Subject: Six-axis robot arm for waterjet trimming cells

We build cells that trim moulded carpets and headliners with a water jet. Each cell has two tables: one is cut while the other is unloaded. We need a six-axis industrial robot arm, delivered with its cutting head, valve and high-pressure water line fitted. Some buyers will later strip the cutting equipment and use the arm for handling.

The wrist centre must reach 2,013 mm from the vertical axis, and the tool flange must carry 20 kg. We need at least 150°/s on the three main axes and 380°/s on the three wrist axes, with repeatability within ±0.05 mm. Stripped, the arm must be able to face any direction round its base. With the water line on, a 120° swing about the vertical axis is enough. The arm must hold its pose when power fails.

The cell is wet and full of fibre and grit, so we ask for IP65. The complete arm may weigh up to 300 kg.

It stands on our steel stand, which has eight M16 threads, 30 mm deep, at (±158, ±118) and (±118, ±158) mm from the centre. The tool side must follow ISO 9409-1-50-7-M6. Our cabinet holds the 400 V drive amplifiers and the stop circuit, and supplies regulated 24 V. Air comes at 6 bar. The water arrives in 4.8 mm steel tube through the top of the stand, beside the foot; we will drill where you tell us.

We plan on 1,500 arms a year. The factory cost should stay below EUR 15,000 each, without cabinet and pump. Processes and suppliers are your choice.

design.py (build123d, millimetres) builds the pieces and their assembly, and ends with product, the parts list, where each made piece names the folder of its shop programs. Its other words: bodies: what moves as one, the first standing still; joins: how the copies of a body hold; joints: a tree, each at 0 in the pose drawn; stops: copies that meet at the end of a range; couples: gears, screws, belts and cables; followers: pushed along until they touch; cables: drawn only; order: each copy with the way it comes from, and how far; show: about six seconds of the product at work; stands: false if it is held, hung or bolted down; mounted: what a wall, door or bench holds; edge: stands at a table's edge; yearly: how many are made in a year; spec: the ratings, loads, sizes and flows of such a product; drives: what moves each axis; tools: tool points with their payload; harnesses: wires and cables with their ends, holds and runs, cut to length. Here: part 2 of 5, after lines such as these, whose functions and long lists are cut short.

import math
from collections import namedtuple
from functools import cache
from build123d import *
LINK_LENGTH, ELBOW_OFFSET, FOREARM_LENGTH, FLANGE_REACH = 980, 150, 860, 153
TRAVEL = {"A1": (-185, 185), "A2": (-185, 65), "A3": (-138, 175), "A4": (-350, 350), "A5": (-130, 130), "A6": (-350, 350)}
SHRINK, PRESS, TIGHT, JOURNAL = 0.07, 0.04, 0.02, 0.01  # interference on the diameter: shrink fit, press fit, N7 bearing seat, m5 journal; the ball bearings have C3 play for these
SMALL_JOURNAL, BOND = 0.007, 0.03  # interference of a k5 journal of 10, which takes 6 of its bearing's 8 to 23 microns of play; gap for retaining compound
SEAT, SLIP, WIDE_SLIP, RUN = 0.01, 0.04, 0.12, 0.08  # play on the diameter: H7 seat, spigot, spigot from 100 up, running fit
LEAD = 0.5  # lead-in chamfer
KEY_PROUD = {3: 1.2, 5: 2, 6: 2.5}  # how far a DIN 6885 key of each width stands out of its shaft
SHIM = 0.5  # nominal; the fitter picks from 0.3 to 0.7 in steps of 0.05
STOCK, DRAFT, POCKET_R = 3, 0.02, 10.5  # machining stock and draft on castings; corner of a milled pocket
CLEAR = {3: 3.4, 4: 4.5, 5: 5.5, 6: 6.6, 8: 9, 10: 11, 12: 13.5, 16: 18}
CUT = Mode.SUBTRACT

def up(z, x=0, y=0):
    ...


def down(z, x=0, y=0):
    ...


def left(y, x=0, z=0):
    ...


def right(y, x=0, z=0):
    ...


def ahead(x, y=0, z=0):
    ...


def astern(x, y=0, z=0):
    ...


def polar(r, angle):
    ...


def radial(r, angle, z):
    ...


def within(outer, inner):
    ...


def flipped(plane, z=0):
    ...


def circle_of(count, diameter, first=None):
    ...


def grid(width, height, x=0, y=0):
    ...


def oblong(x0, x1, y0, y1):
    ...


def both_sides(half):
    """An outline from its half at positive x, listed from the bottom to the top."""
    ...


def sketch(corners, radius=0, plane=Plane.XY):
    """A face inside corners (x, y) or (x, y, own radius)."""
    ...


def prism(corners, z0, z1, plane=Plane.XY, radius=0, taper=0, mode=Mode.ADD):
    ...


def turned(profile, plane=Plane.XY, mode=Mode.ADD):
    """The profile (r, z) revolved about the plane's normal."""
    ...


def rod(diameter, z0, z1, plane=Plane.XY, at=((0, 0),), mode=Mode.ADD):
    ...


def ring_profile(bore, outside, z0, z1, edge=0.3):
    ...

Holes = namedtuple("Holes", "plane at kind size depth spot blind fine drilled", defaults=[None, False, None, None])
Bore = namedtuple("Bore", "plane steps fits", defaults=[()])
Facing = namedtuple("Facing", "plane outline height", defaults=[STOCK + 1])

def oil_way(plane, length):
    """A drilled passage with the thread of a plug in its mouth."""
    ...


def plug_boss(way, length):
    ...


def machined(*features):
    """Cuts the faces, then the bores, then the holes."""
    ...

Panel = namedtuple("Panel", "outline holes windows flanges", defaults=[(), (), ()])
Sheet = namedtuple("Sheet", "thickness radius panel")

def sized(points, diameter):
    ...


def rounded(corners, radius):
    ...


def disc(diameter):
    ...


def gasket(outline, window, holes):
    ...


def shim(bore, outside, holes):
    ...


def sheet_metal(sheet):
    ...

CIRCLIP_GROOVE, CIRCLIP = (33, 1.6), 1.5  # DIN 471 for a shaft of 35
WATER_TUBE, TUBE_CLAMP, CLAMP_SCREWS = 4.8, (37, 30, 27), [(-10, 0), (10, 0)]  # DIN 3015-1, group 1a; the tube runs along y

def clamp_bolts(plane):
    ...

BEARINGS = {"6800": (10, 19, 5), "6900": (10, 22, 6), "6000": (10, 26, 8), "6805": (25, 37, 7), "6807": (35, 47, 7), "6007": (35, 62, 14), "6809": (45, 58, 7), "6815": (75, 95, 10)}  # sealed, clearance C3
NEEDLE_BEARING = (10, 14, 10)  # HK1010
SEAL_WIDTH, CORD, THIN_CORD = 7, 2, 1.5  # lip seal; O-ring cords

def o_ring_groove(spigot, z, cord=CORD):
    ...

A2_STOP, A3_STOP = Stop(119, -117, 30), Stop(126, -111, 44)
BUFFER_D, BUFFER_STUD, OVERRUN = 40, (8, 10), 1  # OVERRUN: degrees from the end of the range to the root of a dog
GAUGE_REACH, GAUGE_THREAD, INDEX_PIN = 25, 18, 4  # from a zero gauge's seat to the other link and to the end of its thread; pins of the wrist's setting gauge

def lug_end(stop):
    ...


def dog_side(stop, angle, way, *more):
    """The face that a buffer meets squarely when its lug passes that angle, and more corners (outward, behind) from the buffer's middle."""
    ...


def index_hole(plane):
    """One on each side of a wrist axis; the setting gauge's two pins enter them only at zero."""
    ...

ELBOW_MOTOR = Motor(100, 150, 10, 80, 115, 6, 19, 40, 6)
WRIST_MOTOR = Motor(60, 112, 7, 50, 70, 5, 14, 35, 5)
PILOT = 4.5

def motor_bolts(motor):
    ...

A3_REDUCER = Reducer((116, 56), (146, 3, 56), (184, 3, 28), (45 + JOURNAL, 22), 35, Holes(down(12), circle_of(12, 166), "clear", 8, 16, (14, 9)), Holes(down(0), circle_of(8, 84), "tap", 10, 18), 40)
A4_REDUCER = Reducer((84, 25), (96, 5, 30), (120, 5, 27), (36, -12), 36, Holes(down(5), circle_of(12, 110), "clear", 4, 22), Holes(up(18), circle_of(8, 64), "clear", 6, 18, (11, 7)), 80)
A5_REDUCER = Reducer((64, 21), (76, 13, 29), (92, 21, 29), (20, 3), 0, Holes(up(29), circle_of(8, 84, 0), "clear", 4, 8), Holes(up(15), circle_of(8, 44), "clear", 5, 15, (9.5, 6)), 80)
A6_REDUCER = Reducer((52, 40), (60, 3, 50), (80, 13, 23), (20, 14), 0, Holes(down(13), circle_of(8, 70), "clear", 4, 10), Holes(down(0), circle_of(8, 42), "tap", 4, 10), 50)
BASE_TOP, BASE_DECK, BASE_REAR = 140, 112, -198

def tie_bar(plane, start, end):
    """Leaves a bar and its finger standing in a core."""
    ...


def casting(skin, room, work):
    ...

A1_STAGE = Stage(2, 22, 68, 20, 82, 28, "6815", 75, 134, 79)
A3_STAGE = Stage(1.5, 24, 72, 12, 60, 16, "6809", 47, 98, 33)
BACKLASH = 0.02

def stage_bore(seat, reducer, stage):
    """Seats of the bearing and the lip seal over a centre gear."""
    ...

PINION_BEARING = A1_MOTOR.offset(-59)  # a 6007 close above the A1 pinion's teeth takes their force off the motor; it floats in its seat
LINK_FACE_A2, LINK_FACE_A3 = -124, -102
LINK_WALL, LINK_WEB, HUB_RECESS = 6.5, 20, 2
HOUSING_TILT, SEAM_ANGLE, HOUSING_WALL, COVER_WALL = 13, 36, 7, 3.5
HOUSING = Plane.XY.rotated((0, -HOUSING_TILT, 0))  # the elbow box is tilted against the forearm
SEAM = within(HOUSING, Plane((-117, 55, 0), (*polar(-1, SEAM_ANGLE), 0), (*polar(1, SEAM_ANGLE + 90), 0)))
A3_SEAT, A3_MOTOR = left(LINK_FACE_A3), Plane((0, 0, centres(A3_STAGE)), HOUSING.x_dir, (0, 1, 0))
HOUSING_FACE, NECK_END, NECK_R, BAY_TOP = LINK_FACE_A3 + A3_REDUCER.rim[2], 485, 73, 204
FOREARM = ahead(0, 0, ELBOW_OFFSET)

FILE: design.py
# y, then the corners (x, z, radius) from the lower rear one forward and over the top
BOX_ROWS = [(HOUSING_FACE - STOCK, [(-93, -93, 90), (93, -93, 90), (93, 25, 90), (54, 93, 90), (-54, 93, 90), (-93, 25, 90)]),
            (-48, [(-97, -93, 86), (102, -93, 80), (104, 36, 90), (68, 116, 80), (-62, 112, 80), (-97, 34, 90)]),
            (-16, [(-108, -92, 64), (124, -92, 52), (128, 44, 90), (106, 150, 50), (-84, 152, 48), (-108, 56, 90)]),
            (22, [(-114, -90, 32), (134, -90, 26), (140, 45, 90), (124, 153, 28), (-103, 156, 24), (-115, 66, 90)])]
# height above the seam, rear and front edge along it, bottom, crease and top, how far the top leans in, corner radius
COVER_ROWS = [(0, 0, 282, -88, 76, 152, 5, 12), (45, 46, 266, -79, 66, 137, 12, 11), (90, 106, 237, -69, 56, 118, 13, 10), (122, 159, 207, -61, 50, 101, 10, 9), (129, 173, 196, -59, 49, 97, 3, 7)]
# x, then the corners (y, z, radius) of the left half from the keel to the top
NECK_ROWS = [(4, [(25, 70, 60), (52, 80, 14), (58, 160, 60), (54, BAY_TOP + STOCK, 4)]),
             (70, [(25, 30, 60), (87, 44, 14), (89, 160, 60), (86, BAY_TOP + STOCK, 4)]),
             (245, [(25, 34, 60), (87, 50, 14), (89, 160, 60), (86, BAY_TOP + STOCK, 4)]),
             (320, [(22, 54, 60), (81, 73, 16), (86, 160, 60), (52, BAY_TOP + STOCK, 6)]),
             (465, [(16, 76, 70), (61, 91, 36), (77, 166, 66), (34, 223, 60)])]
MOTOR_BAY = [(28, -24), (84, -67), (250, -67), (289, -48), (289, 48), (250, 67), (84, 67), (28, 24)]  # opening over the wrist motors
MOTOR_PLATE_X, MOTOR_PLATE, LEDGE, LEDGE_THICK = 222, 10, 184, 21
COVER_SCREWS = [(-u, z) for u, z in [*((17, z) for z in (-58, 8, 74, 136)), *((265, z) for z in (-62, -6, 50)), (260, 108), *((u, -73) for u in (78, 146, 214)), *((u, 136 - u / 35) for u in (78, 146, 214))]]
COVER_FLANGE, SEAM_WINDOW = 5, rounded([(-30, -63), (-254, -63), (-254, 122), (-30, 126)], 16)
COVER_HOLES = Holes(up(COVER_FLANGE), COVER_SCREWS, "clear", 5, COVER_FLANGE)
A3_CASE_BOLTS = Holes(flipped(A3_SEAT, A3_REDUCER.rim[2]), A3_REDUCER.case_holes.at, "tap", 8, 21)
A3_MOTOR_BOLTS = Holes(A3_MOTOR, motor_bolts(ELBOW_MOTOR), "tap", 6, 17)
SEAM_BOLTS = Holes(SEAM, COVER_SCREWS, "tap", 5, 12)
NECK_BOLTS = Holes(FOREARM.offset(NECK_END), circle_of(8, 130), "tap", 6, 15)
LID_BOLTS = Holes(up(BAY_TOP), [(x, side * y) for x, y in ((42, 50), (86, 76), (134, 76), (238, 76), (284, 60)) for side in (-1, 1)], "tap", 5, 12)
# The motor plate's feet reach back past the drive unit's centre of mass. Each is clamped on a milled ledge by two screws and located by a dowel
PLATE_FOOT, FOOT_THICK, FOOT_SPAN, PLATE_DOWEL = 72, 10, 147, (6, 16)
LEDGE_FACE = up(LEDGE, MOTOR_PLATE_X - PLATE_FOOT / 2)
LEDGE_BOLTS = Holes(LEDGE_FACE, grid(PLATE_FOOT - 20, FOOT_SPAN), "tap", 6, 14)
LEDGE_PINS = Holes(LEDGE_FACE, [(0, -FOOT_SPAN / 2), (0, FOOT_SPAN / 2)], "ream", PLATE_DOWEL[0] - TIGHT, LEDGE_THICK)
NECK_CLAMP = right(-96, 335, 126)  # pad of the water tube's clamp, in the sector that the link arm never enters
NECK_CLAMP_BOLTS = clamp_bolts(within(NECK_CLAMP, Plane.XY.rotated((0, 0, -90))))
VALVE_PAD = down(22, 196, 46)
VALVE_PAD_BOLTS = Holes(VALVE_PAD, [(-18, 0), (18, 0)], "tap", 5, 11)
A3_FILLER = oil_way(within(right(-37), radial(142, HOUSING_TILT + 110, 0)), 74)  # it vents the case while the plug below drains it
HOUSING_PLUGS = [Holes(within(HOUSING, down(-93, 0, A3_FILLER.plane.origin.Y)), [(0, 0)], "nut", 10, 28), A3_FILLER]
A3_GAUGE = Holes(left(lug_end(A3_STOP) + GAUGE_REACH, 0, -A3_STOP.radius), [(0, 0)], "nut", 8, 20, (18, 4))
A3_DOG = dog_side(A3_STOP, TRAVEL["A3"][1] - 180, 1) + dog_side(A3_STOP, TRAVEL["A3"][0] - 180, -1)[::-1]
ARM_EARTH = Holes(left(-8, -20, -48), [(0, 0)], "tap", 6, 12, (18, 4))
TUBE_SPIGOT, ELBOW_BAR = 100, Plane((15, 80, 0), (-1, 0, 0), (0, 1, 0))
OUTLET_PAD = within(HOUSING, ahead(134, 84, -58))  # the valve's cable comes out through a gland, and its air through a bulkhead union
VALVE_GLAND, VALVE_UNION = (Holes(within(OUTLET_PAD, up(0, x)), [(0, 0)], "nut", size, 18, fine=1.5) for x, size in ((-14, 12), (14, 16)))
HOUSING_WORK = [Facing(A3_CASE_BOLTS.plane, 196, 18), Bore(A3_CASE_BOLTS.plane, [(A3_REDUCER.body[0] + WIDE_SLIP, 30)], [A3_REDUCER.body[0] + WIDE_SLIP]), stage_bore(A3_SEAT, A3_REDUCER, A3_STAGE), A3_CASE_BOLTS,
                Facing(A3_MOTOR, grid(104, 104)), Bore(A3_MOTOR, [(ELBOW_MOTOR.pilot + SLIP, PILOT + 1)], [ELBOW_MOTOR.pilot + SLIP]), A3_MOTOR_BOLTS,
                Facing(NECK_BOLTS.plane, 2 * NECK_R + 16), Bore(NECK_BOLTS.plane, [(TUBE_SPIGOT, 8)], [TUBE_SPIGOT]), NECK_BOLTS,
                Facing(up(BAY_TOP), oblong(-10, 306, -100, 100)), Facing(LEDGE_FACE, grid(PLATE_FOOT + 12, FOOT_SPAN + 13), BAY_TOP - LEDGE + 1), LID_BOLTS, LEDGE_BOLTS, LEDGE_PINS,
                Facing(NECK_CLAMP, grid(56, 62)), NECK_CLAMP_BOLTS,
                Facing(VALVE_PAD, grid(72, 48)), VALVE_PAD_BOLTS, A3_GAUGE, ARM_EARTH, Facing(OUTLET_PAD, grid(60, 32)), VALVE_GLAND, VALVE_UNION, Facing(SEAM, oblong(-304, 12, -100, 164)), SEAM_BOLTS]


def cover_outline(rear, front, bottom, crease, top, lean, r, wall=0):
    bulge, side = (front - rear) / 35, wall * 1.5
    corners = [(rear + side, bottom + wall, r), (front - side, bottom + wall, r), (front + bulge - side, crease - 4 * bulge, 30), (front - lean - side, top - bulge - wall, r), (rear + lean + side, top - wall, r), (rear + side - 1, crease, 30)]
    return [(-u, z, max(radius - wall / 2, 3)) for u, z, radius in corners]


def cover_section(plane, height, *sizes):
    return sketch(cover_outline(*sizes), 0, plane.offset(height))


def box_sections(wall=0):
    inward = [(1, 1), (-1, 1), (-1, 0), (-0.8, -1), (0.8, -1), (1, 0)]
    rows = [sketch([(x + i * wall, z + k * wall, r - wall * 1.3) for (x, z, r), (i, k) in zip(corners, inward)], 0, within(HOUSING, right(y))) for y, corners in BOX_ROWS]
    return [*rows, cover_section(SEAM, *COVER_ROWS[0], wall)]


def neck_sections(wall=0, roof=0):
    sections = []
    for x, corners in NECK_ROWS:
        inward = [(0, wall), (-wall, wall * 0.8), (-wall, 0), (-wall, -(roof if x < NECK_ROWS[-1][0] else wall))]
        sections.append(sketch(both_sides([(0, corners[0][1] + wall - 1)] + [(y + i, z + k, max(r - wall, 4)) for (y, z, r), (i, k) in zip(corners, inward)]), 0, ahead(x + wall * (x == NECK_ROWS[0][0]))))
    return sections


@cache
def housing_skin():
    with BuildPart() as skin:
        sections = box_sections()
        loft(sections[:-1])
        loft([*sections[-2:], cover_section(SEAM.offset(STOCK), *COVER_ROWS[0])], ruled=True)
        loft(neck_sections(), ruled=True)
        turned([(0, -50), (NECK_R - 12, -50), (NECK_R + 5, -22, 10), (NECK_R - 0.5, STOCK), (0, STOCK)], NECK_BOLTS.plane)
        prism(grid(62, 38), -26, STOCK, VALVE_PAD, 8, 3)
        prism(grid(56, 28), STOCK, -12, OUTLET_PAD, 12)
        prism(grid(*TUBE_CLAMP[:2]), STOCK, -17, NECK_CLAMP_BOLTS.plane, 4, -3)
        plug_boss(A3_FILLER, 34)
        prism(A3_DOG, 10, BUFFER_D / 2 - 1 - A3_STOP.y, right(0), 3, 0.5)  # its upper half stands on the neck's wall
        prism(oblong(-16, 16, -46, 16), -A3_GAUGE.depth, STOCK, A3_GAUGE.plane, 12)
    return skin.part


@cache
def housing_room():
    wall = LINK_FACE_A3 + A3_STAGE.seat + A3_STAGE.hub - 2
    with BuildPart() as room:
        sections = box_sections(HOUSING_WALL)
        loft(sections[:-1])
        loft(sections[-2:], ruled=True)
        prism(grid(500, 500), -100, -24, left(0), mode=CUT)
        prism(grid(700, 500), -17, 10, SEAM, mode=CUT)  # the flange under the cover
        prism(SEAM_WINDOW, -24, STOCK + 1, SEAM)
        loft(neck_sections(HOUSING_WALL, 20), ruled=True)
        rod(200, NECK_END - 26, NECK_END, FOREARM, mode=CUT)
        rod(TUBE_SPIGOT - 2 * STOCK, NECK_END - 30, NECK_END + STOCK + 1, FOREARM)
        for side in (-1, 1):
            prism(grid(PLATE_FOOT + 24, 40, 0, side * 86), -LEDGE_THICK, 30, LEDGE_FACE, mode=CUT)
        prism(MOTOR_BAY, LEDGE - 22, BAY_TOP + STOCK + 1, radius=10)
        turned([(0, -100), (104, -100), (104, -46), (78, -22), (74, -6, 6), (0, -6)], left(0), CUT)  # wall of the A3 gear case
        prism(grid(102, 102), -40, STOCK, A3_MOTOR, 10, mode=CUT)
        bore = A3_REDUCER.body[0] / 2 - STOCK
        turned([(0, -100), (bore, -100), (bore, wall, 5), (16, wall), (16, 0), (0, 0)], left(0))
        pilot = ELBOW_MOTOR.pilot / 2
        turned([(0, -45), (23, -45), (23, -7), (pilot - 1.5, -7), (pilot - 1.5, -2), (pilot + 4.5, 4), (0, 4)], A3_MOTOR)
        tie_bar(ELBOW_BAR, -100, 10)
    return room.part


def make_arm_housing():
    return casting(housing_skin(), housing_room(), HOUSING_WORK + HOUSING_PLUGS)


@cache
def cover_skin():
    with BuildPart() as skin:
        loft([cover_section(Plane.XY, *row) for row in COVER_ROWS])
        with Locations(*COVER_SCREWS):  # screw pockets
            add(turned([(0, COVER_FLANGE), (4.75, COVER_FLANGE), (6.5, 108), (0, 108)], mode=Mode.PRIVATE), mode=CUT)
        for x, y in COVER_SCREWS[8:11]:  # blunt lips on the lower ones
            turned([(0, 40), (3.5, 40), (4.2, 80), (0, 80)], up(0, x, y - 5), CUT)
    return skin.part


@cache
def cover_room():
    with BuildPart() as room:
        loft([cover_section(Plane.XY, *row, COVER_WALL) for row in COVER_ROWS[:-1]])
        with Locations(*COVER_SCREWS):
            add(turned([(0, -1), (7.5, -1), (9.5, 110), (0, 110)], mode=Mode.PRIVATE), mode=CUT)
        for (x, y), outward in zip(COVER_SCREWS, [0] * 4 + [180] * 4 + [270] * 3 + [90] * 3):  # webs from the bosses to the wall
            prism(oblong(0, 30, -1.25, 1.25), -1, 60, within(up(0, x, y), Plane.XY.rotated((0, 0, outward))), taper=-1, mode=CUT)
    return room.part


def make_elbow_cover():
    return casting(cover_skin(), cover_room(), [COVER_HOLES])


ELBOW_GASKET = gasket(cover_outline(*COVER_ROWS[0][1:]), SEAM_WINDOW, COVER_HOLES)


def make_elbow_gasket():
    return sheet_metal(ELBOW_GASKET)


# ---------------------------------------------------------------- forearm tube, along its own z
WRIST_REAR = -135
A4_SEAT = FOREARM.offset(FOREARM_LENGTH + WRIST_REAR - A4_REDUCER.rim[2])
TUBE_LENGTH, TUBE_NOSE, TUBE_FLANGE = A4_SEAT.origin.X + HUB_RECESS - NECK_END, 6, 12
TUBE_HOLES = Holes(up(TUBE_FLANGE), NECK_BOLTS.at, "clear", 6, TUBE_FLANGE, (18, 36))
A4_HUB_BOLTS = Holes(up(TUBE_LENGTH - HUB_RECESS), A4_REDUCER.hub_holes.at, "tap", 6, 14)
TUBE_WORK = [Facing(up(TUBE_LENGTH), 106), Bore(up(TUBE_LENGTH), [(A4_REDUCER.hub[0] + SLIP, HUB_RECESS)], [A4_REDUCER.hub[0] + SLIP]), A4_HUB_BOLTS, TUBE_HOLES]
FOREARM_CLAMP_BOLTS = Holes(left(54, 0, 125), CLAMP_SCREWS, "nut", 6, 14)  # the water tube's last hold before axis 4; its low pad leaves the way to the flange's screws free
FOREARM_PAD_WORK = [Facing(FOREARM_CLAMP_BOLTS.plane, grid(62, 56)), FOREARM_CLAMP_BOLTS]
TUBE_INDEX = index_hole(right(-50.5, 0, TUBE_LENGTH - 16))
TUBE_TURNED = [(38, -TUBE_NOSE), (TUBE_SPIGOT / 2 - 1, -TUBE_NOSE), ((TUBE_SPIGOT - WIDE_SLIP) / 2, 1 - TUBE_NOSE), ((TUBE_SPIGOT - WIDE_SLIP) / 2, 0), (NECK_R + 2, 0)]


@cache
def tube_skin():
    with BuildPart() as skin:
        spigot, end = TUBE_SPIGOT / 2 + STOCK, TUBE_LENGTH + STOCK
        turned([(0, -TUBE_NOSE - STOCK), (spigot, -TUBE_NOSE - STOCK), (spigot, -STOCK), (NECK_R, -STOCK), (NECK_R - 1, 18, 6), (54, 46, 40), (50, end), (0, end)])
        for side in (-1, 1):  # flats
            prism([(side * 62, 40), (side * 51, 62), (side * 47.5, end - 22), (side * 62, end - 6)], -40, 40, Plane.XZ, mode=CUT)
        length, width, _ = TUBE_CLAMP
        for side in (-1, 1):  # the clamp's pad, drawn from the parting
            prism(oblong(-width / 2 - 1, width / 2 + 1, -10, STOCK), 0, side * (length / 2 - 2), within(FOREARM_CLAMP_BOLTS.plane, ahead(0)), 2, 2)
    return skin.part


@cache
def tube_room():
    with BuildPart() as room:
        turned([(0, -TUBE_NOSE - STOCK - 1), (43, -TUBE_NOSE - STOCK - 1), (46, 50, 40), (42, TUBE_LENGTH - 30, 10), (22, TUBE_LENGTH - 22), (22, TUBE_LENGTH + STOCK + 1), (0, TUBE_LENGTH + STOCK + 1)])
    return room.part


def make_forearm_tube():
    with BuildPart() as tube:
        add(casting(tube_skin(), tube_room(), [*TUBE_WORK, *FOREARM_PAD_WORK, TUBE_INDEX]))
        turned([*TUBE_TURNED, (NECK_R + 2, -20), (38, -20)], mode=CUT)
    return tube.part


# ---------------------------------------------------------------- wrist body, swing housing and side covers
WRIST_R, MITRE_APEX = 60, -89
CHEEK_IN, CHEEK_OUT, CHEEK_R, CHEEK_TAIL_R = 42, 50, 58, 34
SWING_R, SWING_NECK_R, SWING_HALF, WRIST_COVER_HEIGHT, WRIST_COVER_WALL, WRIST_COVER_FLANGE = 40, 35.5, 39, 26, 2.5, 5
# The mitre gears' bearings sit in sleeves that slide into their bores and are screwed down on a shim, which sets the mesh. From the gears' apex:
# start, the inner end; seat, the face on the shim; end, the face under the screws; groove, the O-ring. pulls: threads to jack or draw it out
Sleeve = namedtuple("Sleeve", "body flange start seat end groove screws pulls")
CARTRIDGE = Sleeve(42, 59, 29, 47, CHEEK_OUT, 40, circle_of(3, 52, 0), circle_of(3, 52))
TRUNNION = Sleeve(45, 45, 24, 24, CHEEK_OUT, 31, circle_of(4, 35), circle_of(2, 35, 0))
SHAFT_CARRIER = Sleeve(48, 66, 24, 34.5, 38.5, 29, circle_of(4, 57), circle_of(2, 57, 0))
GEAR_WAY = 27  # bore that a small mitre gear passes
BONDED_SEAL = (4.1, 7.2, 1)  # under the trunnion's screws, whose holes lie inside its O-ring
TRUNNION_FLOAT = 0.6  # the 6809 slides in its cheek, and stays 0.4 to 0.8 off its retainer with any shim
THROAT, A5_BUFFER = [(-56, 0, 4), (-115, 70)], (20, 5)  # the fork's root; diameter and height of a pad on each of its faces
A5_SEAT, A6_SEAT = left(29), astern(135)
NOSE_END = A6_SEAT.origin.X - A6_REDUCER.rim[2]
WRIST_COVER_SCREWS = [polar(53, 62), polar(53, -62), (-75, 34), (-75, -34)]
WRIST_IDLER, ECCENTRIC = (37, 20.6), 1.5  # an idler's place from the drive pulley, along and across the belt; throw of its pin
WRIST_IDLER_BOLTS = [Holes(plane, [(MITRE_APEX + WRIST_IDLER[0] - ECCENTRIC, WRIST_IDLER[1])], "nut", 4, CHEEK_OUT - CHEEK_IN + 1) for plane in (left(CHEEK_OUT), right(-CHEEK_OUT))]
RETAINER_BOLTS = Holes(right(-CHEEK_OUT), circle_of(4, 74), "nut", 4, CHEEK_OUT - CHEEK_IN + 1)
A4_CASE_BOLTS = Holes(astern(WRIST_REAR), A4_REDUCER.case_holes.at, "nut", 4, 12)
A5_CASE_BOLTS = Holes(left(CHEEK_OUT), A5_REDUCER.case_holes.at, "nut", 4, CHEEK_OUT - CHEEK_IN + 1)
WRIST_COVER_BOLTS = [Holes(plane, WRIST_COVER_SCREWS, "nut", 3, CHEEK_OUT - CHEEK_IN + 1) for plane in (left(CHEEK_OUT), right(-CHEEK_OUT))]
WRIST_COVER_HOLES = Holes(up(WRIST_COVER_FLANGE), WRIST_COVER_SCREWS, "clear", 3, WRIST_COVER_FLANGE)
A5_HUB_BOLTS = Holes(A5_SEAT, A5_REDUCER.hub_holes.at, "tap", 5, 11.5)
A6_CASE_BOLTS = Holes(ahead(NOSE_END), A6_REDUCER.case_holes.at, "tap", 4, 12)
CHEEK_FACE = oblong(WRIST_REAR + 11.5, CHEEK_R + 6, -CHEEK_R - 6, CHEEK_R + 6)
CARTRIDGE_AXES, CARRIER_AXIS = [left(0, MITRE_APEX), right(0, MITRE_APEX), right(0), ahead(0)], astern(MITRE_APEX)  # A5's and A6's cross shafts in the wrist body, then A6's two in the swing housing
# Each gear chamber has a plug to fill and one to drain it, and is two thirds full of synthetic gear oil ISO VG 150
WRIST_PLUGS = [Holes(side(way * 45, MITRE_APEX - 17), [(0, 0)], "nut", 10, 26) for side, way in ((up, 1), (down, -1))]
SWING_PLUGS = [Holes(side(way * (SWING_R + 2.5)), [(0, 0)], "nut", 10, 33) for side, way in ((up, 1), (down, -1))]
WRIST_INDEXES = [index_hole(down(-WRIST_R, WRIST_REAR + 5)), index_hole(down(-CHEEK_R, 0, -(CHEEK_IN + CHEEK_OUT) / 2))]
SWING_INDEXES = [index_hole(down(-SWING_R - 1.7, 0, -30)), index_hole(down(-SWING_R, NOSE_END - 6))]


def sleeve_bolts(sleeve, axis):
    return Holes(axis.offset(sleeve.seat - SHIM), sleeve.screws, "tap", 4, 10)


def sleeve_seat(sleeve, mouth):
    """The steps for a sleeve's flange and body, in a bore whose mouth lies that far from the apex."""
    return [(sleeve.flange + 1, mouth - sleeve.seat + SHIM), (sleeve.body, mouth - sleeve.start + 1)]


WRIST_WORK = [Facing(astern(WRIST_REAR), 2 * WRIST_R + 6), A4_CASE_BOLTS, sleeve_bolts(SHAFT_CARRIER, CARRIER_AXIS),
              Bore(astern(WRIST_REAR), [(A4_REDUCER.body[0] + SLIP, 3.5), *sleeve_seat(SHAFT_CARRIER, MITRE_APEX - WRIST_REAR), (43, 55)], [A4_REDUCER.body[0] + SLIP, SHAFT_CARRIER.body]),
              Facing(left(CHEEK_OUT), CHEEK_FACE), Bore(left(CHEEK_OUT), [(A5_REDUCER.body[0] + SLIP, 11)], [A5_REDUCER.body[0] + SLIP]),
              Bore(left(CHEEK_OUT, MITRE_APEX), [sleeve_seat(CARTRIDGE, CHEEK_OUT)[0], (CARTRIDGE.body, 39)], [CARTRIDGE.body]), A5_CASE_BOLTS, WRIST_COVER_BOLTS[0], *WRIST_IDLER_BOLTS,
              Facing(right(-CHEEK_OUT), CHEEK_FACE), Bore(right(-CHEEK_OUT), [(BEARINGS["6809"][1] + SEAT, 11)], [BEARINGS["6809"][1] + SEAT]), RETAINER_BOLTS,
              Bore(right(-CHEEK_OUT, MITRE_APEX), [*sleeve_seat(CARTRIDGE, CHEEK_OUT), (30, 46)], [CARTRIDGE.body]), WRIST_COVER_BOLTS[1], *[sleeve_bolts(CARTRIDGE, axis) for axis in CARTRIDGE_AXES[:2]]]
GEAR_ROOM, NOSE_BOLTS = Facing(ahead(6), GEAR_WAY + 1, CARTRIDGE.start - 6), sleeve_bolts(CARTRIDGE, CARTRIDGE_AXES[3])
SWING_WORK = [Facing(ahead(NOSE_END), 2 * SWING_R + 6), A6_CASE_BOLTS,
              Bore(ahead(NOSE_END), [(A6_REDUCER.body[0] + SLIP, NOSE_END - NOSE_BOLTS.plane.origin.X), sleeve_seat(CARTRIDGE, NOSE_END)[1]], [A6_REDUCER.body[0] + SLIP, CARTRIDGE.body]),
              Bore(left(SWING_HALF + 1), [(A5_REDUCER.hub[0] + SLIP, SWING_HALF + 1 - A5_SEAT.origin.Y)], [A5_REDUCER.hub[0] + SLIP]), A5_HUB_BOLTS,
              Bore(right(-SWING_HALF - 1), [(TRUNNION.body + 6, 1), (TRUNNION.body, SWING_HALF + 1 - TRUNNION.seat + SHIM), (GEAR_WAY, SWING_HALF + 1)], [TRUNNION.body]), sleeve_bolts(TRUNNION, CARTRIDGE_AXES[2])]


def throat_face(way):
    """Where the swing housing's neck meets a pad, 2 degrees beyond the range."""
    root, rim = (Vector(x, 0, way * z) for x, z, *_ in THROAT)
    along = (rim - root).normalized()
    return Plane(root + along * 34, along, along.cross(Vector(0, -way, 0)))


def cheek_outline(inset=0):
    """The pear shape of a wrist cheek and its cover: two circles and their tangents."""
    big, small, lean = CHEEK_R - inset, CHEEK_TAIL_R - inset, math.asin((CHEEK_R - CHEEK_TAIL_R) / -MITRE_APEX)
    wide, narrow = big * math.tan(math.pi / 4 + lean / 2), small * math.tan(math.pi / 4 - lean / 2)
    return [(big, -wide, big), (big, wide, big), (MITRE_APEX - small, narrow, small), (MITRE_APEX - small, -narrow, small)]


def cheek(plane, inset=0):
    return sketch(cheek_outline(inset), 0, plane)


@cache
def wrist_skin():
    with BuildPart() as skin:
        loft([cheek(left(-CHEEK_OUT - STOCK)), cheek(left(0), -CHEEK_OUT * DRAFT), cheek(left(CHEEK_OUT + STOCK))], ruled=True)
        turned([(0, -STOCK), (WRIST_R, -STOCK), (WRIST_R, 10.5), (48, 11.2), (44, 32), (24, 52), (0, 52)], ahead(WRIST_REAR))
        root, (x, z) = THROAT
        prism([(z, -z), (z, z), (x, z), root, (x, -z)], -CHEEK_IN, CHEEK_IN, right(0), mode=CUT)
    return skin.part


@cache
def wrist_room():
    with BuildPart() as room:
        turned([(0, -STOCK - 1), (18.5, -STOCK - 1), (18.5, 51, 6), (0, 51)], ahead(WRIST_REAR))
        rod(52, -CHEEK_OUT - STOCK - 1, CHEEK_OUT + STOCK + 1, left(0))
    return room.part


def make_wrist_body():
    return casting(wrist_skin(), wrist_room(), WRIST_WORK + WRIST_PLUGS + WRIST_INDEXES)


@cache
def swing_skin():
    with BuildPart() as skin:
        turned([(0, -SWING_HALF - 1), (SWING_R + 1.5, -SWING_HALF, 4), (SWING_R + 2.5, 0), (SWING_R + 1.5, SWING_HALF, 4), (0, SWING_HALF + 1)], left(0))
        turned([(0, 0), (SWING_NECK_R, 0), (SWING_NECK_R, 85, 12), (SWING_R, 96, 12), (SWING_R, NOSE_END + STOCK), (0, NOSE_END + STOCK)], ahead(0))
    return skin.part


@cache
def swing_room():
    with BuildPart() as room:
        turned([(0, -16), (12, -16, 8), (12, 31), (18, 33), (18, 49), (27, 51), (27, NOSE_END + STOCK + 1), (0, NOSE_END + STOCK + 1)], ahead(0))
    return room.part


def make_swing_housing():
    return casting(swing_skin(), swing_room(), [*SWING_WORK, GEAR_ROOM, NOSE_BOLTS, *SWING_PLUGS, *SWING_INDEXES])


@cache
def wrist_cover_skin():
    with BuildPart() as skin:
        loft([cheek(up(z), inset) for z, inset in ((0, 0), (WRIST_COVER_HEIGHT - 5, 1), (WRIST_COVER_HEIGHT - 1.5, 2.6), (WRIST_COVER_HEIGHT, 6))], ruled=True)
        for x, y in WRIST_COVER_SCREWS:
            outward = Plane((x, y, 0), (x if x > 0 else -10, y, 0), (0, 0, 1))
            prism(oblong(-3.3, 12, -3.3, 3.3), WRIST_COVER_FLANGE, WRIST_COVER_HEIGHT + 1, outward, 3, -1.5, CUT)
    return skin.part


@cache
def wrist_cover_room():
    top = WRIST_COVER_HEIGHT - WRIST_COVER_WALL
    with BuildPart() as room:
        loft([cheek(up(z), inset + WRIST_COVER_WALL) for z, inset in ((0, 0), (top - 3, 1), (top, 4))], ruled=True)
        for x, y in WRIST_COVER_SCREWS:
            turned([(0, 0), (6, 0), (6.8, top), (0, top)], up(0, x, y), CUT)
    return room.part


@cache
def make_wrist_cover():
    return casting(wrist_cover_skin(), wrist_cover_room(), [WRIST_COVER_HOLES])


WRIST_WINDOW = [(48, 63, 47), (-60, 33, 5), (MITRE_APEX + 17, 27, 5), (MITRE_APEX + 7, 30, 25), (MITRE_APEX - 30, 30, 30)]  # half of it
WRIST_GASKET = gasket(cheek_outline(), WRIST_WINDOW + [(x, -y, r) for x, y, r in reversed(WRIST_WINDOW)], WRIST_COVER_HOLES)
BEARING_RETAINER = Sheet(2, 0, Panel(disc(86), sized(RETAINER_BOLTS.at, CLEAR[4]) + [(0, 0, BEARINGS["6809"][1] - 3)]))


@cache
def make_wrist_gasket():
    return sheet_metal(WRIST_GASKET)

def make_bearing_retainer():
    return sheet_metal(BEARING_RETAINER)


# ---------------------------------------------------------------- gears, sleeves, shafts and pulleys
PRESSURE_ANGLE = 20


def flank(module, teeth, thinning, top=1):
    """Radius and half the tooth's angle, from the root up to top modules above the pitch circle."""
    pitch = module * teeth / 2
    base, root = pitch * math.cos(math.radians(PRESSURE_ANGLE)), pitch - 1.25 * module

    def involute(r):
        angle = math.acos(min(base / r, 1))
        return math.tan(angle) - angle

    radii = [root + (1.25 + top) * module * k / 5 for k in range(6)]
    return [(r, math.degrees((math.pi / 2 - thinning) / teeth + involute(pitch) - involute(r))) for r in radii]


def spur_teeth(module, teeth, z0, z1):
    """Cuts the gaps, leaving a tooth on +x."""
    side = [polar(r, 180 / teeth - half) for r, half in flank(module, teeth, BACKLASH, 1.2)]
    with BuildSketch() as gap:
        with BuildLine():
            Spline(*side)
            Spline(*[(x, -y) for x, y in side])
            for x, y in (side[0], side[-1]):
                Line((x, y), (x, -y))
        make_face()
    extrude([Rot(0, 0, (k + 0.5) * 360 / teeth) * Pos(0, 0, z0) * gap.face() for k in range(teeth)], z1 - z0, dir=(0, 0, 1), mode=CUT)


def keyway_section(shaft, key):
    return key + 0.02, shaft / 2 + KEY_PROUD[key] + 0.3


def keyway(shaft, key, z0, z1, plane=Plane.XY):
    width, reach = keyway_section(shaft, key)
    prism(oblong(0, reach, -width / 2, width / 2), z0, z1, plane, mode=CUT)


def set_screw_hole(outside, bore, z, size):
    return Holes(left(outside / 2, 0, z), [(0, 0)], "nut", size, (outside - bore) / 2 + 1)


def wheel_profile(stage):
    bore, tip = (BEARINGS[stage.bearing][0] + JOURNAL - SHRINK) / 2, stage.module * (stage.wheel + 2) / 2
    return [(bore + LEAD, 0), (tip - LEAD, 0), (tip, LEAD), (tip, stage.width - LEAD), (tip - LEAD, stage.width), (bore + 6, stage.width), (bore + 2, stage.hub), (bore + LEAD, stage.hub), (bore, stage.hub - LEAD), (bore, LEAD)]


def make_centre_gear(stage):
    with BuildPart() as gear:
        turned(wheel_profile(stage))
        spur_teeth(stage.module, stage.wheel, 0, stage.width)
    return gear.part


def pinion_hub(stage):
    return stage.module * (stage.pinion - 3)


PINION_JOURNAL, PINION_WASHER = BEARINGS["6007"][0] + JOURNAL, (8.4, 28, 3)


def pinion_profile(stage, motor):
    """A1's has a journal for its own bearing, and a bolt draws it against the collar of the motor's shaft."""
    bore, tip, hub, width, end = (motor.shaft + SEAT) / 2, stage.module * (stage.pinion + 2) / 2, pinion_hub(stage) / 2, stage.width + 2, stage.pinion_length
    shank = [(hub, width)]
    if stage is A1_STAGE:
        r, shoulder = PINION_JOURNAL / 2, PINION_BEARING.origin.Z - (BASE_TOP + stage.seat - 1)
        top = shoulder + BEARINGS["6007"][2]
        shank, hub = [*shank, (hub, shoulder), (r, shoulder), (r, top), (r - 0.3, top + 1)], r - 0.3
    return [(bore + LEAD, 0), (tip - 1, 0), (tip, 1), (tip, width), *shank, (hub, end - LEAD), (hub - LEAD, end), (bore + LEAD, end), (bore, end - LEAD), (bore, LEAD)]


PINION_SCREW = set_screw_hole(pinion_hub(A3_STAGE), ELBOW_MOTOR.shaft, A3_STAGE.pinion_length - 8, 6)


def make_pinion(stage, motor):
    with BuildPart() as pinion:
        turned(pinion_profile(stage, motor))
        spur_teeth(stage.module, stage.pinion, 0, stage.width + 2)
        keyway(motor.shaft, motor.key, 0, stage.pinion_length)
        if stage is A3_STAGE:
            machined(PINION_SCREW)
    return pinion.part


def sleeve_profile(reducer, stage):
    r, seat, end = reducer.hollow / 2, reducer.shaft[1] - 2, stage.sleeve
    bore, tight = r - 2.5, r + PRESS / 2
    return [(bore + 1.5, -4), (r + 4, -4), (r + 4, 0), (tight, 0), (tight, seat), (r - 0.05, seat + 1), (r - 0.05, end - 2), (r - 0.7, end), (bore + 0.8, end), (bore, end - 1.5), (bore, -2.5)]


def make_turned(profile):
    with BuildPart() as piece:
        turned(profile)
    return piece.part


def make_cable_sleeve(reducer, stage):
    return make_turned(sleeve_profile(reducer, stage))


# Mitre gears, cartridges and cross shafts have their z measured from the apex of the pitch cones.
Mitre = namedtuple("Mitre", "teeth face bore start hub end")
MITRE_MODULE, CROSS_SHAFT, CROSS_COLLAR, CROSS_END, FIRST_BEARING = 1.5, 10 + SMALL_JOURNAL, 12.5, 69, 30
NOSE, LAND = 1, 0.15  # length of the step on a hub that bears on an inner ring; what is turned off the corners of a mitre's teeth
SMALL_MITRE, LARGE_MITRE = Mitre(16, 5.5, CROSS_SHAFT, 9, 15, 18), Mitre(26, 7.5, CROSS_SHAFT, 19, 20, FIRST_BEARING)
# The hollow gear runs in a 6805 and a lip seal. The 6800 of the inner shaft is bonded into it, against a web that takes the small gear's thrust.
HOLLOW_MITRE = Mitre(26, 7.5, 19 + JOURNAL, 24.5, 28, FIRST_BEARING + BEARINGS["6805"][2])
SECOND_BEARING = CHEEK_OUT - BEARINGS["6900"][2]
CARTRIDGE_SEAL, CARRIER_SEAL, SHAFT_SEAL = (10, 19, 7), (HOLLOW_MITRE.hub, 37, 4), (10, 14, 3)
CROSS_KEY = (3, 14)
CROSS_KEY_SEAT = Plane((CROSS_SHAFT / 2 + KEY_PROUD[CROSS_KEY[0]] - CROSS_KEY[0], 0, CROSS_END - 2 - CROSS_KEY[1] / 2), (0, 0, 1), (1, 0, 0))


def mitre_blank(mitre):
    r, step, bore, hub = MITRE_MODULE * mitre.teeth / 2, MITRE_MODULE * math.sqrt(0.5), (mitre.bore - PRESS / 2) / 2, mitre.hub / 2
    toe = 1 - mitre.face / (r * math.sqrt(2))
    (tip_r, tip_z), (root_r, root_z) = (r + step, r - step), (r - 1.8 * step, r + 1.8 * step)
    face, rim = tip_z * toe + LAND, tip_r - LAND
    crown = [(root_r * toe, root_z * toe), (tip_r * toe - LAND, face), (face * tip_r / tip_z, face), (rim, rim * tip_z / tip_r), (rim, tip_z + LAND), (root_r, root_z), (hub, root_z)]
    front = [(bore, root_z * toe)] if mitre == SMALL_MITRE else [(bore, mitre.start), (10, mitre.start)]
    back = [(hub, mitre.end - NOSE), (CROSS_COLLAR / 2, mitre.end - NOSE), (CROSS_COLLAR / 2, mitre.end)]
    if mitre == HOLLOW_MITRE:
        (_, outside, width), mouth, journal = BEARINGS["6800"], SMALL_MITRE.end, (BEARINGS["6805"][0] + JOURNAL) / 2
        seat = (outside + BOND) / 2
        front = [(bore, mitre.start), (seat - 1, mitre.start), (seat - 1, mouth + width), (seat, mouth + width), (seat, mouth)]
        back = [(hub, FIRST_BEARING - 0.3), (hub - 0.3, FIRST_BEARING), (journal, FIRST_BEARING), (journal, mitre.end - LEAD), (journal - LEAD, mitre.end)]
    return [*front, *crown, *back, (bore + LEAD, mitre.end), (bore, mitre.end - LEAD)]


def mitre_gap(mitre):
    """One flank of the gap on +x, from the root up, as points on the back cone; its lines run to the apex."""
    r, virtual = MITRE_MODULE * mitre.teeth / 2, mitre.teeth * math.sqrt(2)
    back_cone = Plane((0, 0, 2 * r), (1, 0, -1), (1, 0, 1))
    return [back_cone.from_local_coords(polar(radius, 180 / virtual - half)) for radius, half in flank(MITRE_MODULE, virtual, BACKLASH, 1.3)]


@cache
def make_mitre_gear(mitre):
    sections = []
    for share in (0.55, 1.08):
        side, other = ([Vector(p.X, way * p.Y, p.Z) * share for p in mitre_gap(mitre)] for way in (1, -1))
        sections.append(Face(Wire([Edge.make_spline(side), Edge.make_line(side[-1], other[-1]), Edge.make_spline(other[::-1]), Edge.make_line(other[0], side[0])])))
    with BuildPart() as gear:
        turned(mitre_blank(mitre), Plane.XY.rotated((0, 0, 180 / mitre.teeth)))
        gap = loft(sections, ruled=True, mode=Mode.PRIVATE)
        with PolarLocations(0, mitre.teeth):
            add(gap, mode=CUT)
    return gear.part


def sleeve_outline(sleeve):
    """Cartridge and trunnion hold two bearings, which slide in against shoulders, with a lip seal between them; the trunnion has a collar and a journal for the bearing of axis 5. The carrier's lip takes the hollow gear's thrust."""
    (_, outside, width), r, rim, end = BEARINGS["6805" if sleeve is SHAFT_CARRIER else "6900"], (sleeve.body - 2 * SEAT) / 2, sleeve.flange / 2, sleeve.end
    seat, seal, lip = (outside + (-TIGHT if sleeve is SHAFT_CARRIER else SEAT)) / 2, CARTRIDGE_SEAL[1] / 2, FIRST_BEARING + width
    shank = [(r, sleeve.seat), (rim, sleeve.seat), (rim, end - LEAD)]
    inside = [(seat + LEAD, end), (seat, end - LEAD), (seat, end - width), (seal, end - width), (seal, lip)]
    if sleeve is TRUNNION:
        journal, collar = rim + JOURNAL / 2, end - TRUNNION_FLOAT - BEARINGS["6809"][2]
        shank = [(r, collar - 2), (r + 1.2, collar - 2), (r + 1.7, collar - 1.5), (r + 1.7, collar), (journal, collar), (journal, end - LEAD)]
    if sleeve is SHAFT_CARRIER:
        inside = [(seat - 1.2, end), (seat - 1.2, lip)]
    return [(seat + LEAD, sleeve.start), (r - 0.6, sleeve.start), (r, sleeve.start + 1.5), *shank, (rim - LEAD, end), *inside, (seat, lip), (seat, sleeve.start + LEAD)]


def sleeve_holes(sleeve):
    length = sleeve.end - sleeve.seat
    return [Holes(up(sleeve.end), sleeve.screws, "clear", 4, length), Holes(up(sleeve.end), sleeve.pulls, *(("tap", 4, 8) if sleeve is TRUNNION else ("nut", 4, length)))]


def make_sleeve(sleeve):
    with BuildPart() as piece:
        turned(sleeve_outline(sleeve))
        o_ring_groove(sleeve.body, sleeve.groove, THIN_CORD)
        machined(*sleeve_holes(sleeve))
    return piece.part


@cache
def make_cartridge():
    return make_sleeve(CARTRIDGE)


def make_trunnion():
    return make_sleeve(TRUNNION)


def make_shaft_carrier():
    return make_sleeve(SHAFT_CARRIER)


CARTRIDGE_SHIM, CARRIER_SHIM = (shim(sleeve.body, sleeve.flange, sleeve_holes(sleeve)[0]) for sleeve in (CARTRIDGE, SHAFT_CARRIER))
TRUNNION_SHIM = shim(GEAR_WAY, TRUNNION.body - 1, sleeve_holes(TRUNNION)[0])


@cache
def make_cartridge_shim():
    return sheet_metal(CARTRIDGE_SHIM)


def make_carrier_shim():
    return sheet_metal(CARRIER_SHIM)


def make_trunnion_shim():
    return sheet_metal(TRUNNION_SHIM)


def cross_shaft_profile(mitre):
    r = CROSS_SHAFT / 2
    collar = [(r, mitre.end), (CROSS_COLLAR / 2, mitre.end), (CROSS_COLLAR / 2, FIRST_BEARING), (r, FIRST_BEARING)] if mitre.end < FIRST_BEARING else []
    return [(0, mitre.start), (r - LEAD, mitre.start), (r, mitre.start + LEAD), *collar, (r, CROSS_END - LEAD), (r - LEAD, CROSS_END), (0, CROSS_END)]


@cache
def make_cross_key():
    with BuildPart() as key:
        prism(grid(*CROSS_KEY[::-1]), 0, CROSS_KEY[0], radius=CROSS_KEY[0] / 2)
    return key.part


@cache
def make_cross_shaft(mitre):
    with BuildPart() as shaft:
        turned(cross_shaft_profile(mitre))
        add(CROSS_KEY_SEAT.location * make_cross_key(), mode=CUT)
    return shaft.part


# The concentric shafts have their z measured along the forearm from axis 3. The tubes plug into their pulleys by involute splines. As the forearm goes home, the outer tube enters
# first, then the middle one, then the inner shaft, and last the spigot. The inner shaft's two needle bearings stand apart, to keep its whirling speed above the motor's.
# spline: its length; seats: depths at the rear, for the needle bearings, and at the front, for a seal.
Shaft = namedtuple("Shaft", "outside inside start end spline seats", defaults=[0, ()])
A5_BELT_X, A4_BELT_X, WRIST_BELT_Y = 240, 254, 63.5
OUTER_SHAFT = Shaft(26 + JOURNAL, 21, 249.5, A4_SEAT.origin.X + 22, 27)
MIDDLE_SHAFT = Shaft(HOLLOW_MITRE.bore, 13, 229, FOREARM_LENGTH + MITRE_APEX - HOLLOW_MITRE.start, 19, (56, SHAFT_SEAL[2]))
INNER_SHAFT = Shaft(NEEDLE_BEARING[0] - SEAT / 2, 0, 210, FOREARM_LENGTH + MITRE_APEX - SMALL_MITRE.start)
INNER_JOURNAL = SMALL_MITRE.end - SMALL_MITRE.start + BEARINGS["6800"][2]  # length of the press seat at its front
SPLINE_MODULE, SPLINE_RELIEF = 0.5, (1.25, 8)  # depth and length of the hob's run-out


def spline_teeth(shaft):
    return round(shaft.outside / SPLINE_MODULE) - 2


def spline_bore(shaft):
    """The corners of the hub's broached hole, with 0.05 of play."""
    teeth = spline_teeth(shaft)
    side = flank(SPLINE_MODULE, teeth, -0.08, 1.2)[1::2]
    tooth = [(r, -half) for r, half in side] + side[::-1]
    return [polar(r, angle + 360 * k / teeth) for k in range(teeth) for r, angle in tooth]


def make_shaft(shaft):
    with BuildPart() as piece:
        rod(shaft.outside, shaft.start, shaft.end)
        chamfer(piece.edges().filter_by(GeomType.CIRCLE), LEAD)
        if shaft.spline:
            neck = shaft.start + shaft.spline
            rod(shaft.inside, shaft.start, shaft.end, mode=CUT)
            turned(oblong(shaft.outside / 2 - SPLINE_RELIEF[0], shaft.outside, neck, neck + SPLINE_RELIEF[1]), mode=CUT)
            spur_teeth(SPLINE_MODULE, spline_teeth(shaft), shaft.start, neck)
        else:
            r = SMALL_MITRE.bore / 2
            turned([(0, -INNER_JOURNAL), (r, -INNER_JOURNAL), (r, -LEAD), (0, -LEAD)], up(shaft.end))
        for end, depth in zip((down(shaft.start), up(shaft.end)), shaft.seats):
            rod(NEEDLE_BEARING[1] - TIGHT, -depth, 0, end, mode=CUT)
    return piece.part


# HTD 5M pulleys: the belt's middle on z = 0, the hub toward +z. The two of a belt have their flanges on opposite sides, so that the second slides into the belt.
# A key or the spline of a shaft carries the torque; a set screw only keeps a keyed pulley from sliding. nose: diameter and length of the step or journal beyond the hub.
Pulley = namedtuple("Pulley", "teeth bore hub end flange nose key screw spline", defaults=[0, 0, None])
BELT_PITCH, BELT_WIDTH, BELT_BACK, PULLEY_HALF, PULLEY_FLANGE = 5, 9, 1.7, 5.5, 1.5
GROOVE_DEPTH, GROOVE_ROOT, GROOVE_TIP = 2.2, 1.65, 0.5  # of the 5M groove: its depth and two radii
ARM_TEETH, WRIST_TEETH, SPLINE_PILOT = 24, 20, 1.9  # SPLINE_PILOT: how much smaller than its shaft a hub is bored for the broach
PULLEYS = {"Motor pulley": Pulley(ARM_TEETH, WRIST_MOTOR.shaft, 28, 13, 1, None, WRIST_MOTOR.key, 4),
           "A4 shaft pulley": Pulley(ARM_TEETH, OUTER_SHAFT.outside - SPLINE_PILOT, 38, 11, 1, (BEARINGS["6807"][0] + JOURNAL, 11), spline=OUTER_SHAFT),
           "A5 shaft pulley": Pulley(ARM_TEETH, MIDDLE_SHAFT.outside - SPLINE_PILOT, 28, 10, -1, (BEARINGS["6805"][0] + JOURNAL, 7), spline=MIDDLE_SHAFT),
           **{f"Wrist {kind} pulley": Pulley(WRIST_TEETH, CROSS_SHAFT, 22, 12.5, side, (CROSS_COLLAR, NOSE), CROSS_KEY[0], 3) for kind, side in (("drive", 1), ("driven", -1))}}
CIRCLIP_Z = PULLEYS["A4 shaft pulley"].end + BEARINGS["6807"][2]


def pulley_radius(teeth):
    return round(teeth * BELT_PITCH / math.pi / 2 - 0.57, 2)


def groove_centres(teeth):
    """Of the root's arc and of the tip's arc beside it, for a groove on +x."""
    root, tip = pulley_radius(teeth) - GROOVE_DEPTH + GROOVE_ROOT, pulley_radius(teeth) - GROOVE_TIP
    return Vector(root, 0), Vector(*polar(tip, math.degrees(math.acos((root ** 2 + tip ** 2 - (GROOVE_ROOT + GROOVE_TIP) ** 2) / (2 * root * tip)))))


def pulley_profile(pulley):
    r, bore, hub, rim = pulley_radius(pulley.teeth), (pulley.bore + 2 * SEAT) / 2, pulley.hub / 2, PULLEY_HALF + PULLEY_FLANGE
    start, end, nose = -PULLEY_HALF if pulley.flange > 0 else -rim, pulley.end, []
    wheel = [(r, start), (r, PULLEY_HALF), (r + 2.5, PULLEY_HALF), (r + 2.5, rim), (hub, rim)] if pulley.flange > 0 else [(r + 2.5, start), (r + 2.5, -PULLEY_HALF), (r, -PULLEY_HALF), (r, PULLEY_HALF), (hub, PULLEY_HALF)]
    if pulley.nose:
        step, end = pulley.nose[0] / 2, pulley.end + pulley.nose[1]
        nose = [(step, pulley.end), *([(step, end - LEAD), (step - LEAD, end)] if pulley.spline else [(step, end)])]
    return [(bore + LEAD, start), *wheel, (hub, pulley.end - LEAD), (hub - LEAD, pulley.end), *nose, (bore + LEAD, end), (bore, end - LEAD), (bore, start + LEAD)]


def pulley_screw(pulley):
    return set_screw_hole(pulley.hub, pulley.bore, (PULLEY_HALF + PULLEY_FLANGE + pulley.end) / 2, pulley.screw)


def pulley_groove(teeth):
    root, tip = groove_centres(teeth)
    rim, flank_end, outside = tip + tip.normalized() * GROOVE_TIP, root + (tip - root).normalized() * GROOVE_ROOT, tip * 1.1
    with BuildLine() as groove:
        RadiusArc(rim, flank_end, GROOVE_TIP)
        Polyline(rim, outside, (outside.X, 0))
        mirror(about=Plane.XZ)
        ThreePointArc(flank_end, (root.X - GROOVE_ROOT, 0), (flank_end.X, -flank_end.Y))
    return Face(groove.wire())


@cache
def make_pulley(pulley):
    groove = Pos(0, 0, -PULLEY_HALF) * pulley_groove(pulley.teeth)
    with BuildPart() as piece:
        turned(pulley_profile(pulley))
        extrude([Rot(0, 0, (k + 0.5) * 360 / pulley.teeth) * groove for k in range(pulley.teeth)], 2 * PULLEY_HALF, dir=(0, 0, 1), mode=CUT)
        if pulley.spline:
            prism(spline_bore(pulley.spline), -30, 30, mode=CUT)
        else:
            keyway(pulley.bore, pulley.key, -30, 30)
            machined(pulley_screw(pulley))
        if pulley.spline is OUTER_SHAFT:
            turned(oblong(CIRCLIP_GROOVE[0] / 2, pulley.hub, CIRCLIP_Z, CIRCLIP_Z + CIRCLIP_GROOVE[1]), mode=CUT)
    return piece.part


def belt_loop(r, span, idler, wrap):
    """Round two pulleys of radius r, at the origin and at x = span, and pressed in by an idler of radius wrap."""
    on_pulleys, on_idler = [], []
    for centre, way in ((Vector(0, 0), 1), (Vector(span, 0), -1)):
        toward = Vector(idler) - centre
        normal = toward.normalized().rotate(Axis.Z, way * math.degrees(math.acos((r + wrap) / toward.length)))
        on_pulleys.append(centre + normal * r)
        on_idler.append(Vector(idler) - normal * wrap)
    with BuildLine() as loop:
        Line((0, -r), (span, -r))
        ThreePointArc((0, -r), (-r, 0), on_pulleys[0])
        ThreePointArc((span, -r), (span + r, 0), on_pulleys[1])
        ThreePointArc(on_idler[0], (idler[0], idler[1] - wrap), on_idler[1])
        for run in zip(on_pulleys, on_idler):
            Line(*run)
    return Face(loop.wire())


@cache
def make_belt(teeth, span, idler):
    r, wrap = pulley_radius(teeth) + 0.01, BEARINGS["6000"][1] / 2
    back, inside = belt_loop(r + BELT_BACK, span, idler, wrap), belt_loop(r, span, idler, wrap + BELT_BACK)
    with BuildPart() as belt:
        with BuildSketch():
            add(back)
            add(inside, mode=CUT)
            with Locations((span / 2, 0.5 - r)), GridLocations(BELT_PITCH, 0, int(span / BELT_PITCH) - 4, 1):
                Circle(1.45)
        extrude(amount=BELT_WIDTH / 2, both=True)
    return belt.part


# Each belt is tensioned by a ball bearing on an eccentric pin. A tommy bar turns the pin, which takes up 0.6 of belt length each way, and its screw locks it.
IDLER_POST, IDLER_WIDTH, IDLER_WASHER = 14, BEARINGS["6000"][2], 1.5
IDLER_JOURNAL = BEARINGS["6000"][0] / 2 - SEAT  # radius
# The washer is centred in the inner ring and clamps it all round; its hole is as far off centre as the pin's.
IDLER_WASHER_PROFILE = [(0, -IDLER_WASHER), (IDLER_JOURNAL - 0.3, -IDLER_WASHER), (IDLER_JOURNAL, 0.3 - IDLER_WASHER), (IDLER_JOURNAL, 0), (IDLER_POST / 2, 0),
                        (IDLER_POST / 2, IDLER_WASHER - 0.3), (IDLER_POST / 2 - 0.3, IDLER_WASHER), (0, IDLER_WASHER)]
IDLER_WASHER_HOLE = Holes(up(IDLER_WASHER), [(-ECCENTRIC, 0)], "clear", 4, 2 * IDLER_WASHER)


@cache
def make_idler_washer():
    with BuildPart() as washer:
        turned(IDLER_WASHER_PROFILE)
        machined(IDLER_WASHER_HOLE)
    return washer.part


def idler_profile(post):
    r, top = IDLER_JOURNAL, post + IDLER_WIDTH - IDLER_WASHER - 0.3
    return [(0, 0), (IDLER_POST / 2 - LEAD, 0), (IDLER_POST / 2, LEAD), (IDLER_POST / 2, post), (r, post), (r, top - 0.3), (r - 0.3, top), (0, top)]


def idler_holes(post):
    return [Holes(down(0), [(-ECCENTRIC, 0)], "clear", 4, post + IDLER_WIDTH), Holes(left(IDLER_POST / 2, 0, post / 2), [(0, 0)], "drill", 2.5, 3, blind=True)]


@cache
def make_idler_pin(post):
    with BuildPart() as pin:
        turned(idler_profile(post))
        machined(*idler_holes(post))
    return pin.part


# The wrist motors' carrier: x across the forearm, y up from its axis.
SIDE_MOTORS, ARM_IDLER = {"A4": (-32.5, -63.5), "A5": (32.5, -63.5)}, (36, 24.4)
ARM_BELTS = {axis: (Plane((0, 0, 0), at, (0, 0, 1)), (ARM_IDLER[0], math.copysign(ARM_IDLER[1], at[0]))) for axis, at in SIDE_MOTORS.items()}  # each belt's frame, and its idler in it
MOTOR_SPACER, SPACER_SPIGOT, PILLAR, BEARING_PLATE = 48, 8, 30, 10
PILLARS = [(-36, 22), (36, 22), (0, -62)]
IDLER_POSTS = {"A4 idler pin": A4_BELT_X - MOTOR_PLATE_X - MOTOR_PLATE - IDLER_WIDTH / 2, "A5 idler pin": A5_BELT_X - MOTOR_PLATE_X - MOTOR_PLATE - IDLER_WIDTH / 2, "Wrist idler pin": WRIST_BELT_Y - CHEEK_OUT - IDLER_WIDTH / 2}
IDLER_SCREWS = [tuple(frame.from_local_coords((x - ECCENTRIC, y)))[:2] for frame, (x, y) in ARM_BELTS.values()]
PLATE_SOLE, MOTOR_SEATS = left(LEDGE - ELBOW_OFFSET), [(0, 0), *SIDE_MOTORS.values()]
MOTOR_PLATE_OUTLINE = both_sides([(64, -94.5, 6), (64, PLATE_SOLE.origin.Y + FOOT_THICK)])
FOOT_OUTLINE = [(20, 0), (FOOT_SPAN / 2 + 5.5, 0, 2), (FOOT_SPAN / 2 + 5.5, PLATE_FOOT, 4), (56, PLATE_FOOT, 6), (20, 12, 6)]
MOTOR_PLATE_BOLTS = Holes(down(0), [(x + u, v - y) for x, y in MOTOR_SEATS for u, v in motor_bolts(WRIST_MOTOR)] + [(x, -y) for x, y in PILLARS], "nut", 5, MOTOR_PLATE)
ARM_IDLER_BOLTS = Holes(down(0), [(x, -y) for x, y in IDLER_SCREWS], "nut", 4, MOTOR_PLATE)
FOOT_HOLES = [Holes(PLATE_SOLE.offset(FOOT_THICK), [(y, PLATE_FOOT / 2 - x) for x, y in holes.at], kind, 6, FOOT_THICK) for holes, kind in ((LEDGE_BOLTS, "clear"), (LEDGE_PINS, "ream"))]
PLATE_LIP = BEARINGS["6805"][1] - 3  # it shuts the outer ring of the A5 pulley's bearing into the spacer
MOTOR_PLATE_WORK = [Bore(down(0), [(WRIST_MOTOR.pilot + SLIP, SPACER_SPIGOT + 0.1), (PLATE_LIP, MOTOR_PLATE + LEAD)], [WRIST_MOTOR.pilot + SLIP]),
                    *[Bore(down(0, x, y), [(WRIST_MOTOR.pilot + SLIP, MOTOR_PLATE + LEAD)], [WRIST_MOTOR.pilot + SLIP]) for x, y in SIDE_MOTORS.values()], MOTOR_PLATE_BOLTS, ARM_IDLER_BOLTS, *FOOT_HOLES]
BEARING_PLATE_OUTLINE = both_sides([(8, -70, 6), (43, 14, 8), (43, 32, 6)])
BEARING_PLATE_HOLES = Holes(up(BEARING_PLATE), PILLARS, "clear", 5, BEARING_PLATE)
BEARING_PLATE_WORK = [Bore(up(BEARING_PLATE), [(BEARINGS["6807"][1] - TIGHT, BEARINGS["6807"][2]), (BEARINGS["6807"][1] - 3, BEARING_PLATE + LEAD)], [BEARINGS["6807"][1] - TIGHT]), BEARING_PLATE_HOLES]
BEARING_COVER = Sheet(1.5, 0, Panel(BEARING_PLATE_OUTLINE, sized(PILLARS, CLEAR[5]) + [(0, 0, BEARINGS["6807"][1] - 3)]))  # it shuts in the outer ring of the A4 pulley's bearing
COUPLING_START, COUPLING_END, COUPLING_D, COUPLING_HUB = 182, 222, 32, 12
COUPLING_SCREWS = [left(3, -11.5, z) for z in (COUPLING_START + COUPLING_HUB / 2, COUPLING_END - COUPLING_HUB / 2)]
# The spacer centres the A6 motor at one end. Its other end is a spigot in the motor plate, and holds the bearing of the A5 shaft's pulley.
SPACER_X, SPACER_END = MOTOR_PLATE_X - MOTOR_SPACER, up(MOTOR_SPACER + SPACER_SPIGOT)
SPACER_WORK = [Bore(down(0), [(WRIST_MOTOR.pilot + SLIP, PILOT + 1), (COUPLING_D + 3, MOTOR_SPACER + 3)], [WRIST_MOTOR.pilot + SLIP]), Holes(down(0), motor_bolts(WRIST_MOTOR), "clear", 5, MOTOR_SPACER),
               Bore(SPACER_END, [(BEARINGS["6805"][1] - TIGHT, BEARINGS["6805"][2])], [BEARINGS["6805"][1] - TIGHT]),
               Holes(left(WRIST_MOTOR.width / 2, COUPLING_SCREWS[1].origin.X, COUPLING_SCREWS[1].origin.Z - SPACER_X), [(0, 0)], "drill", 9, 25)]


def motor_plate_skin(stock=0):
    with BuildPart() as skin:
        prism(MOTOR_PLATE_OUTLINE, -stock, MOTOR_PLATE + stock)
        for side in (-1, 1):
            prism([(side * x, *rest) for x, *rest in FOOT_OUTLINE], -stock, FOOT_THICK, PLATE_SOLE)
        for seat, cored in zip(MOTOR_SEATS, (PLATE_LIP, WRIST_MOTOR.pilot, WRIST_MOTOR.pilot)):
            rod(cored - STOCK, -stock, MOTOR_PLATE + stock, at=[seat], mode=CUT)
    return skin.part


def make_motor_plate():
    with BuildPart() as plate:
        add(motor_plate_skin())
        machined(*MOTOR_PLATE_WORK)
    return plate.part


def make_bearing_plate():
    with BuildPart() as plate:
        prism(BEARING_PLATE_OUTLINE, 0, BEARING_PLATE)
        machined(*BEARING_PLATE_WORK)
    return plate.part


def make_bearing_cover():
    return sheet_metal(BEARING_COVER)


def make_motor_spacer():
    r, top = WRIST_MOTOR.pilot / 2, SPACER_END.origin.Z
    with BuildPart() as spacer:
        prism(grid(WRIST_MOTOR.width, WRIST_MOTOR.width), 0, MOTOR_SPACER)
        turned([(0, MOTOR_SPACER), (r, MOTOR_SPACER), (r, top - LEAD), (r - LEAD, top), (0, top)])
        machined(*SPACER_WORK)
    return spacer.part


def make_coupling():
    """A steel bellows between two slit clamping hubs."""
    first, last, r = COUPLING_START + COUPLING_HUB, COUPLING_END - COUPLING_HUB, COUPLING_D / 2
    folds = [(r - 2 - 3 * (k % 2 == 0), first + k * (last - first) / 12) for k in range(13)]
    with BuildPart() as coupling:
        turned(ring_profile(WRIST_MOTOR.shaft + SEAT, COUPLING_D, COUPLING_START, first, LEAD))
        turned(ring_profile(INNER_SHAFT.outside + SEAT, COUPLING_D, last, COUPLING_END, 1))
        turned([*folds, *[(x - 0.6, z) for x, z in reversed(folds)]])
        keyway(WRIST_MOTOR.shaft, WRIST_MOTOR.key, COUPLING_START, first, Plane.XY.rotated((0, 0, 180)))
        for seat in COUPLING_SCREWS:
            prism(oblong(-r, 0, -0.5, 0.5), seat.origin.Z - COUPLING_HUB / 2, seat.origin.Z + COUPLING_HUB / 2, mode=CUT)
            machined(Holes(seat, [(0, 0)], "clear", 4, 3, (7.5, r)))
            rod(4, -r, -3, seat, mode=CUT)
    return coupling.part


# Tool flange to ISO 9409-1-50-7-M6, its face on z = 0.
FLANGE_D, FLANGE_PCD, FLANGE_RECESS, FLANGE_THICK = 63, 50, 31.5, FLANGE_REACH - A6_SEAT.origin.X
FLANGE_BACK, FLANGE_PILOT = -FLANGE_THICK - HUB_RECESS, (A6_REDUCER.hub[0] + SLIP) / 2
FLANGE_PROFILE = [(FLANGE_PILOT + LEAD, FLANGE_BACK), (FLANGE_D / 2 - LEAD, FLANGE_BACK), (FLANGE_D / 2, FLANGE_BACK + LEAD), (FLANGE_D / 2, -LEAD), (FLANGE_D / 2 - LEAD, 0), (FLANGE_RECESS / 2 + LEAD, 0),
                  (FLANGE_RECESS / 2, -LEAD), (FLANGE_RECESS / 2, -6), (10, -6), (10, -FLANGE_THICK), (FLANGE_PILOT, -FLANGE_THICK), (FLANGE_PILOT, FLANGE_BACK + LEAD)]
FLANGE_PIN = Holes(up(0), circle_of(8, FLANGE_PCD, 90)[:1], "ream", 6, -FLANGE_BACK)
FLANGE_THREADS = Holes(up(0), circle_of(8, FLANGE_PCD, 90)[1:], "tap", 6, 10)
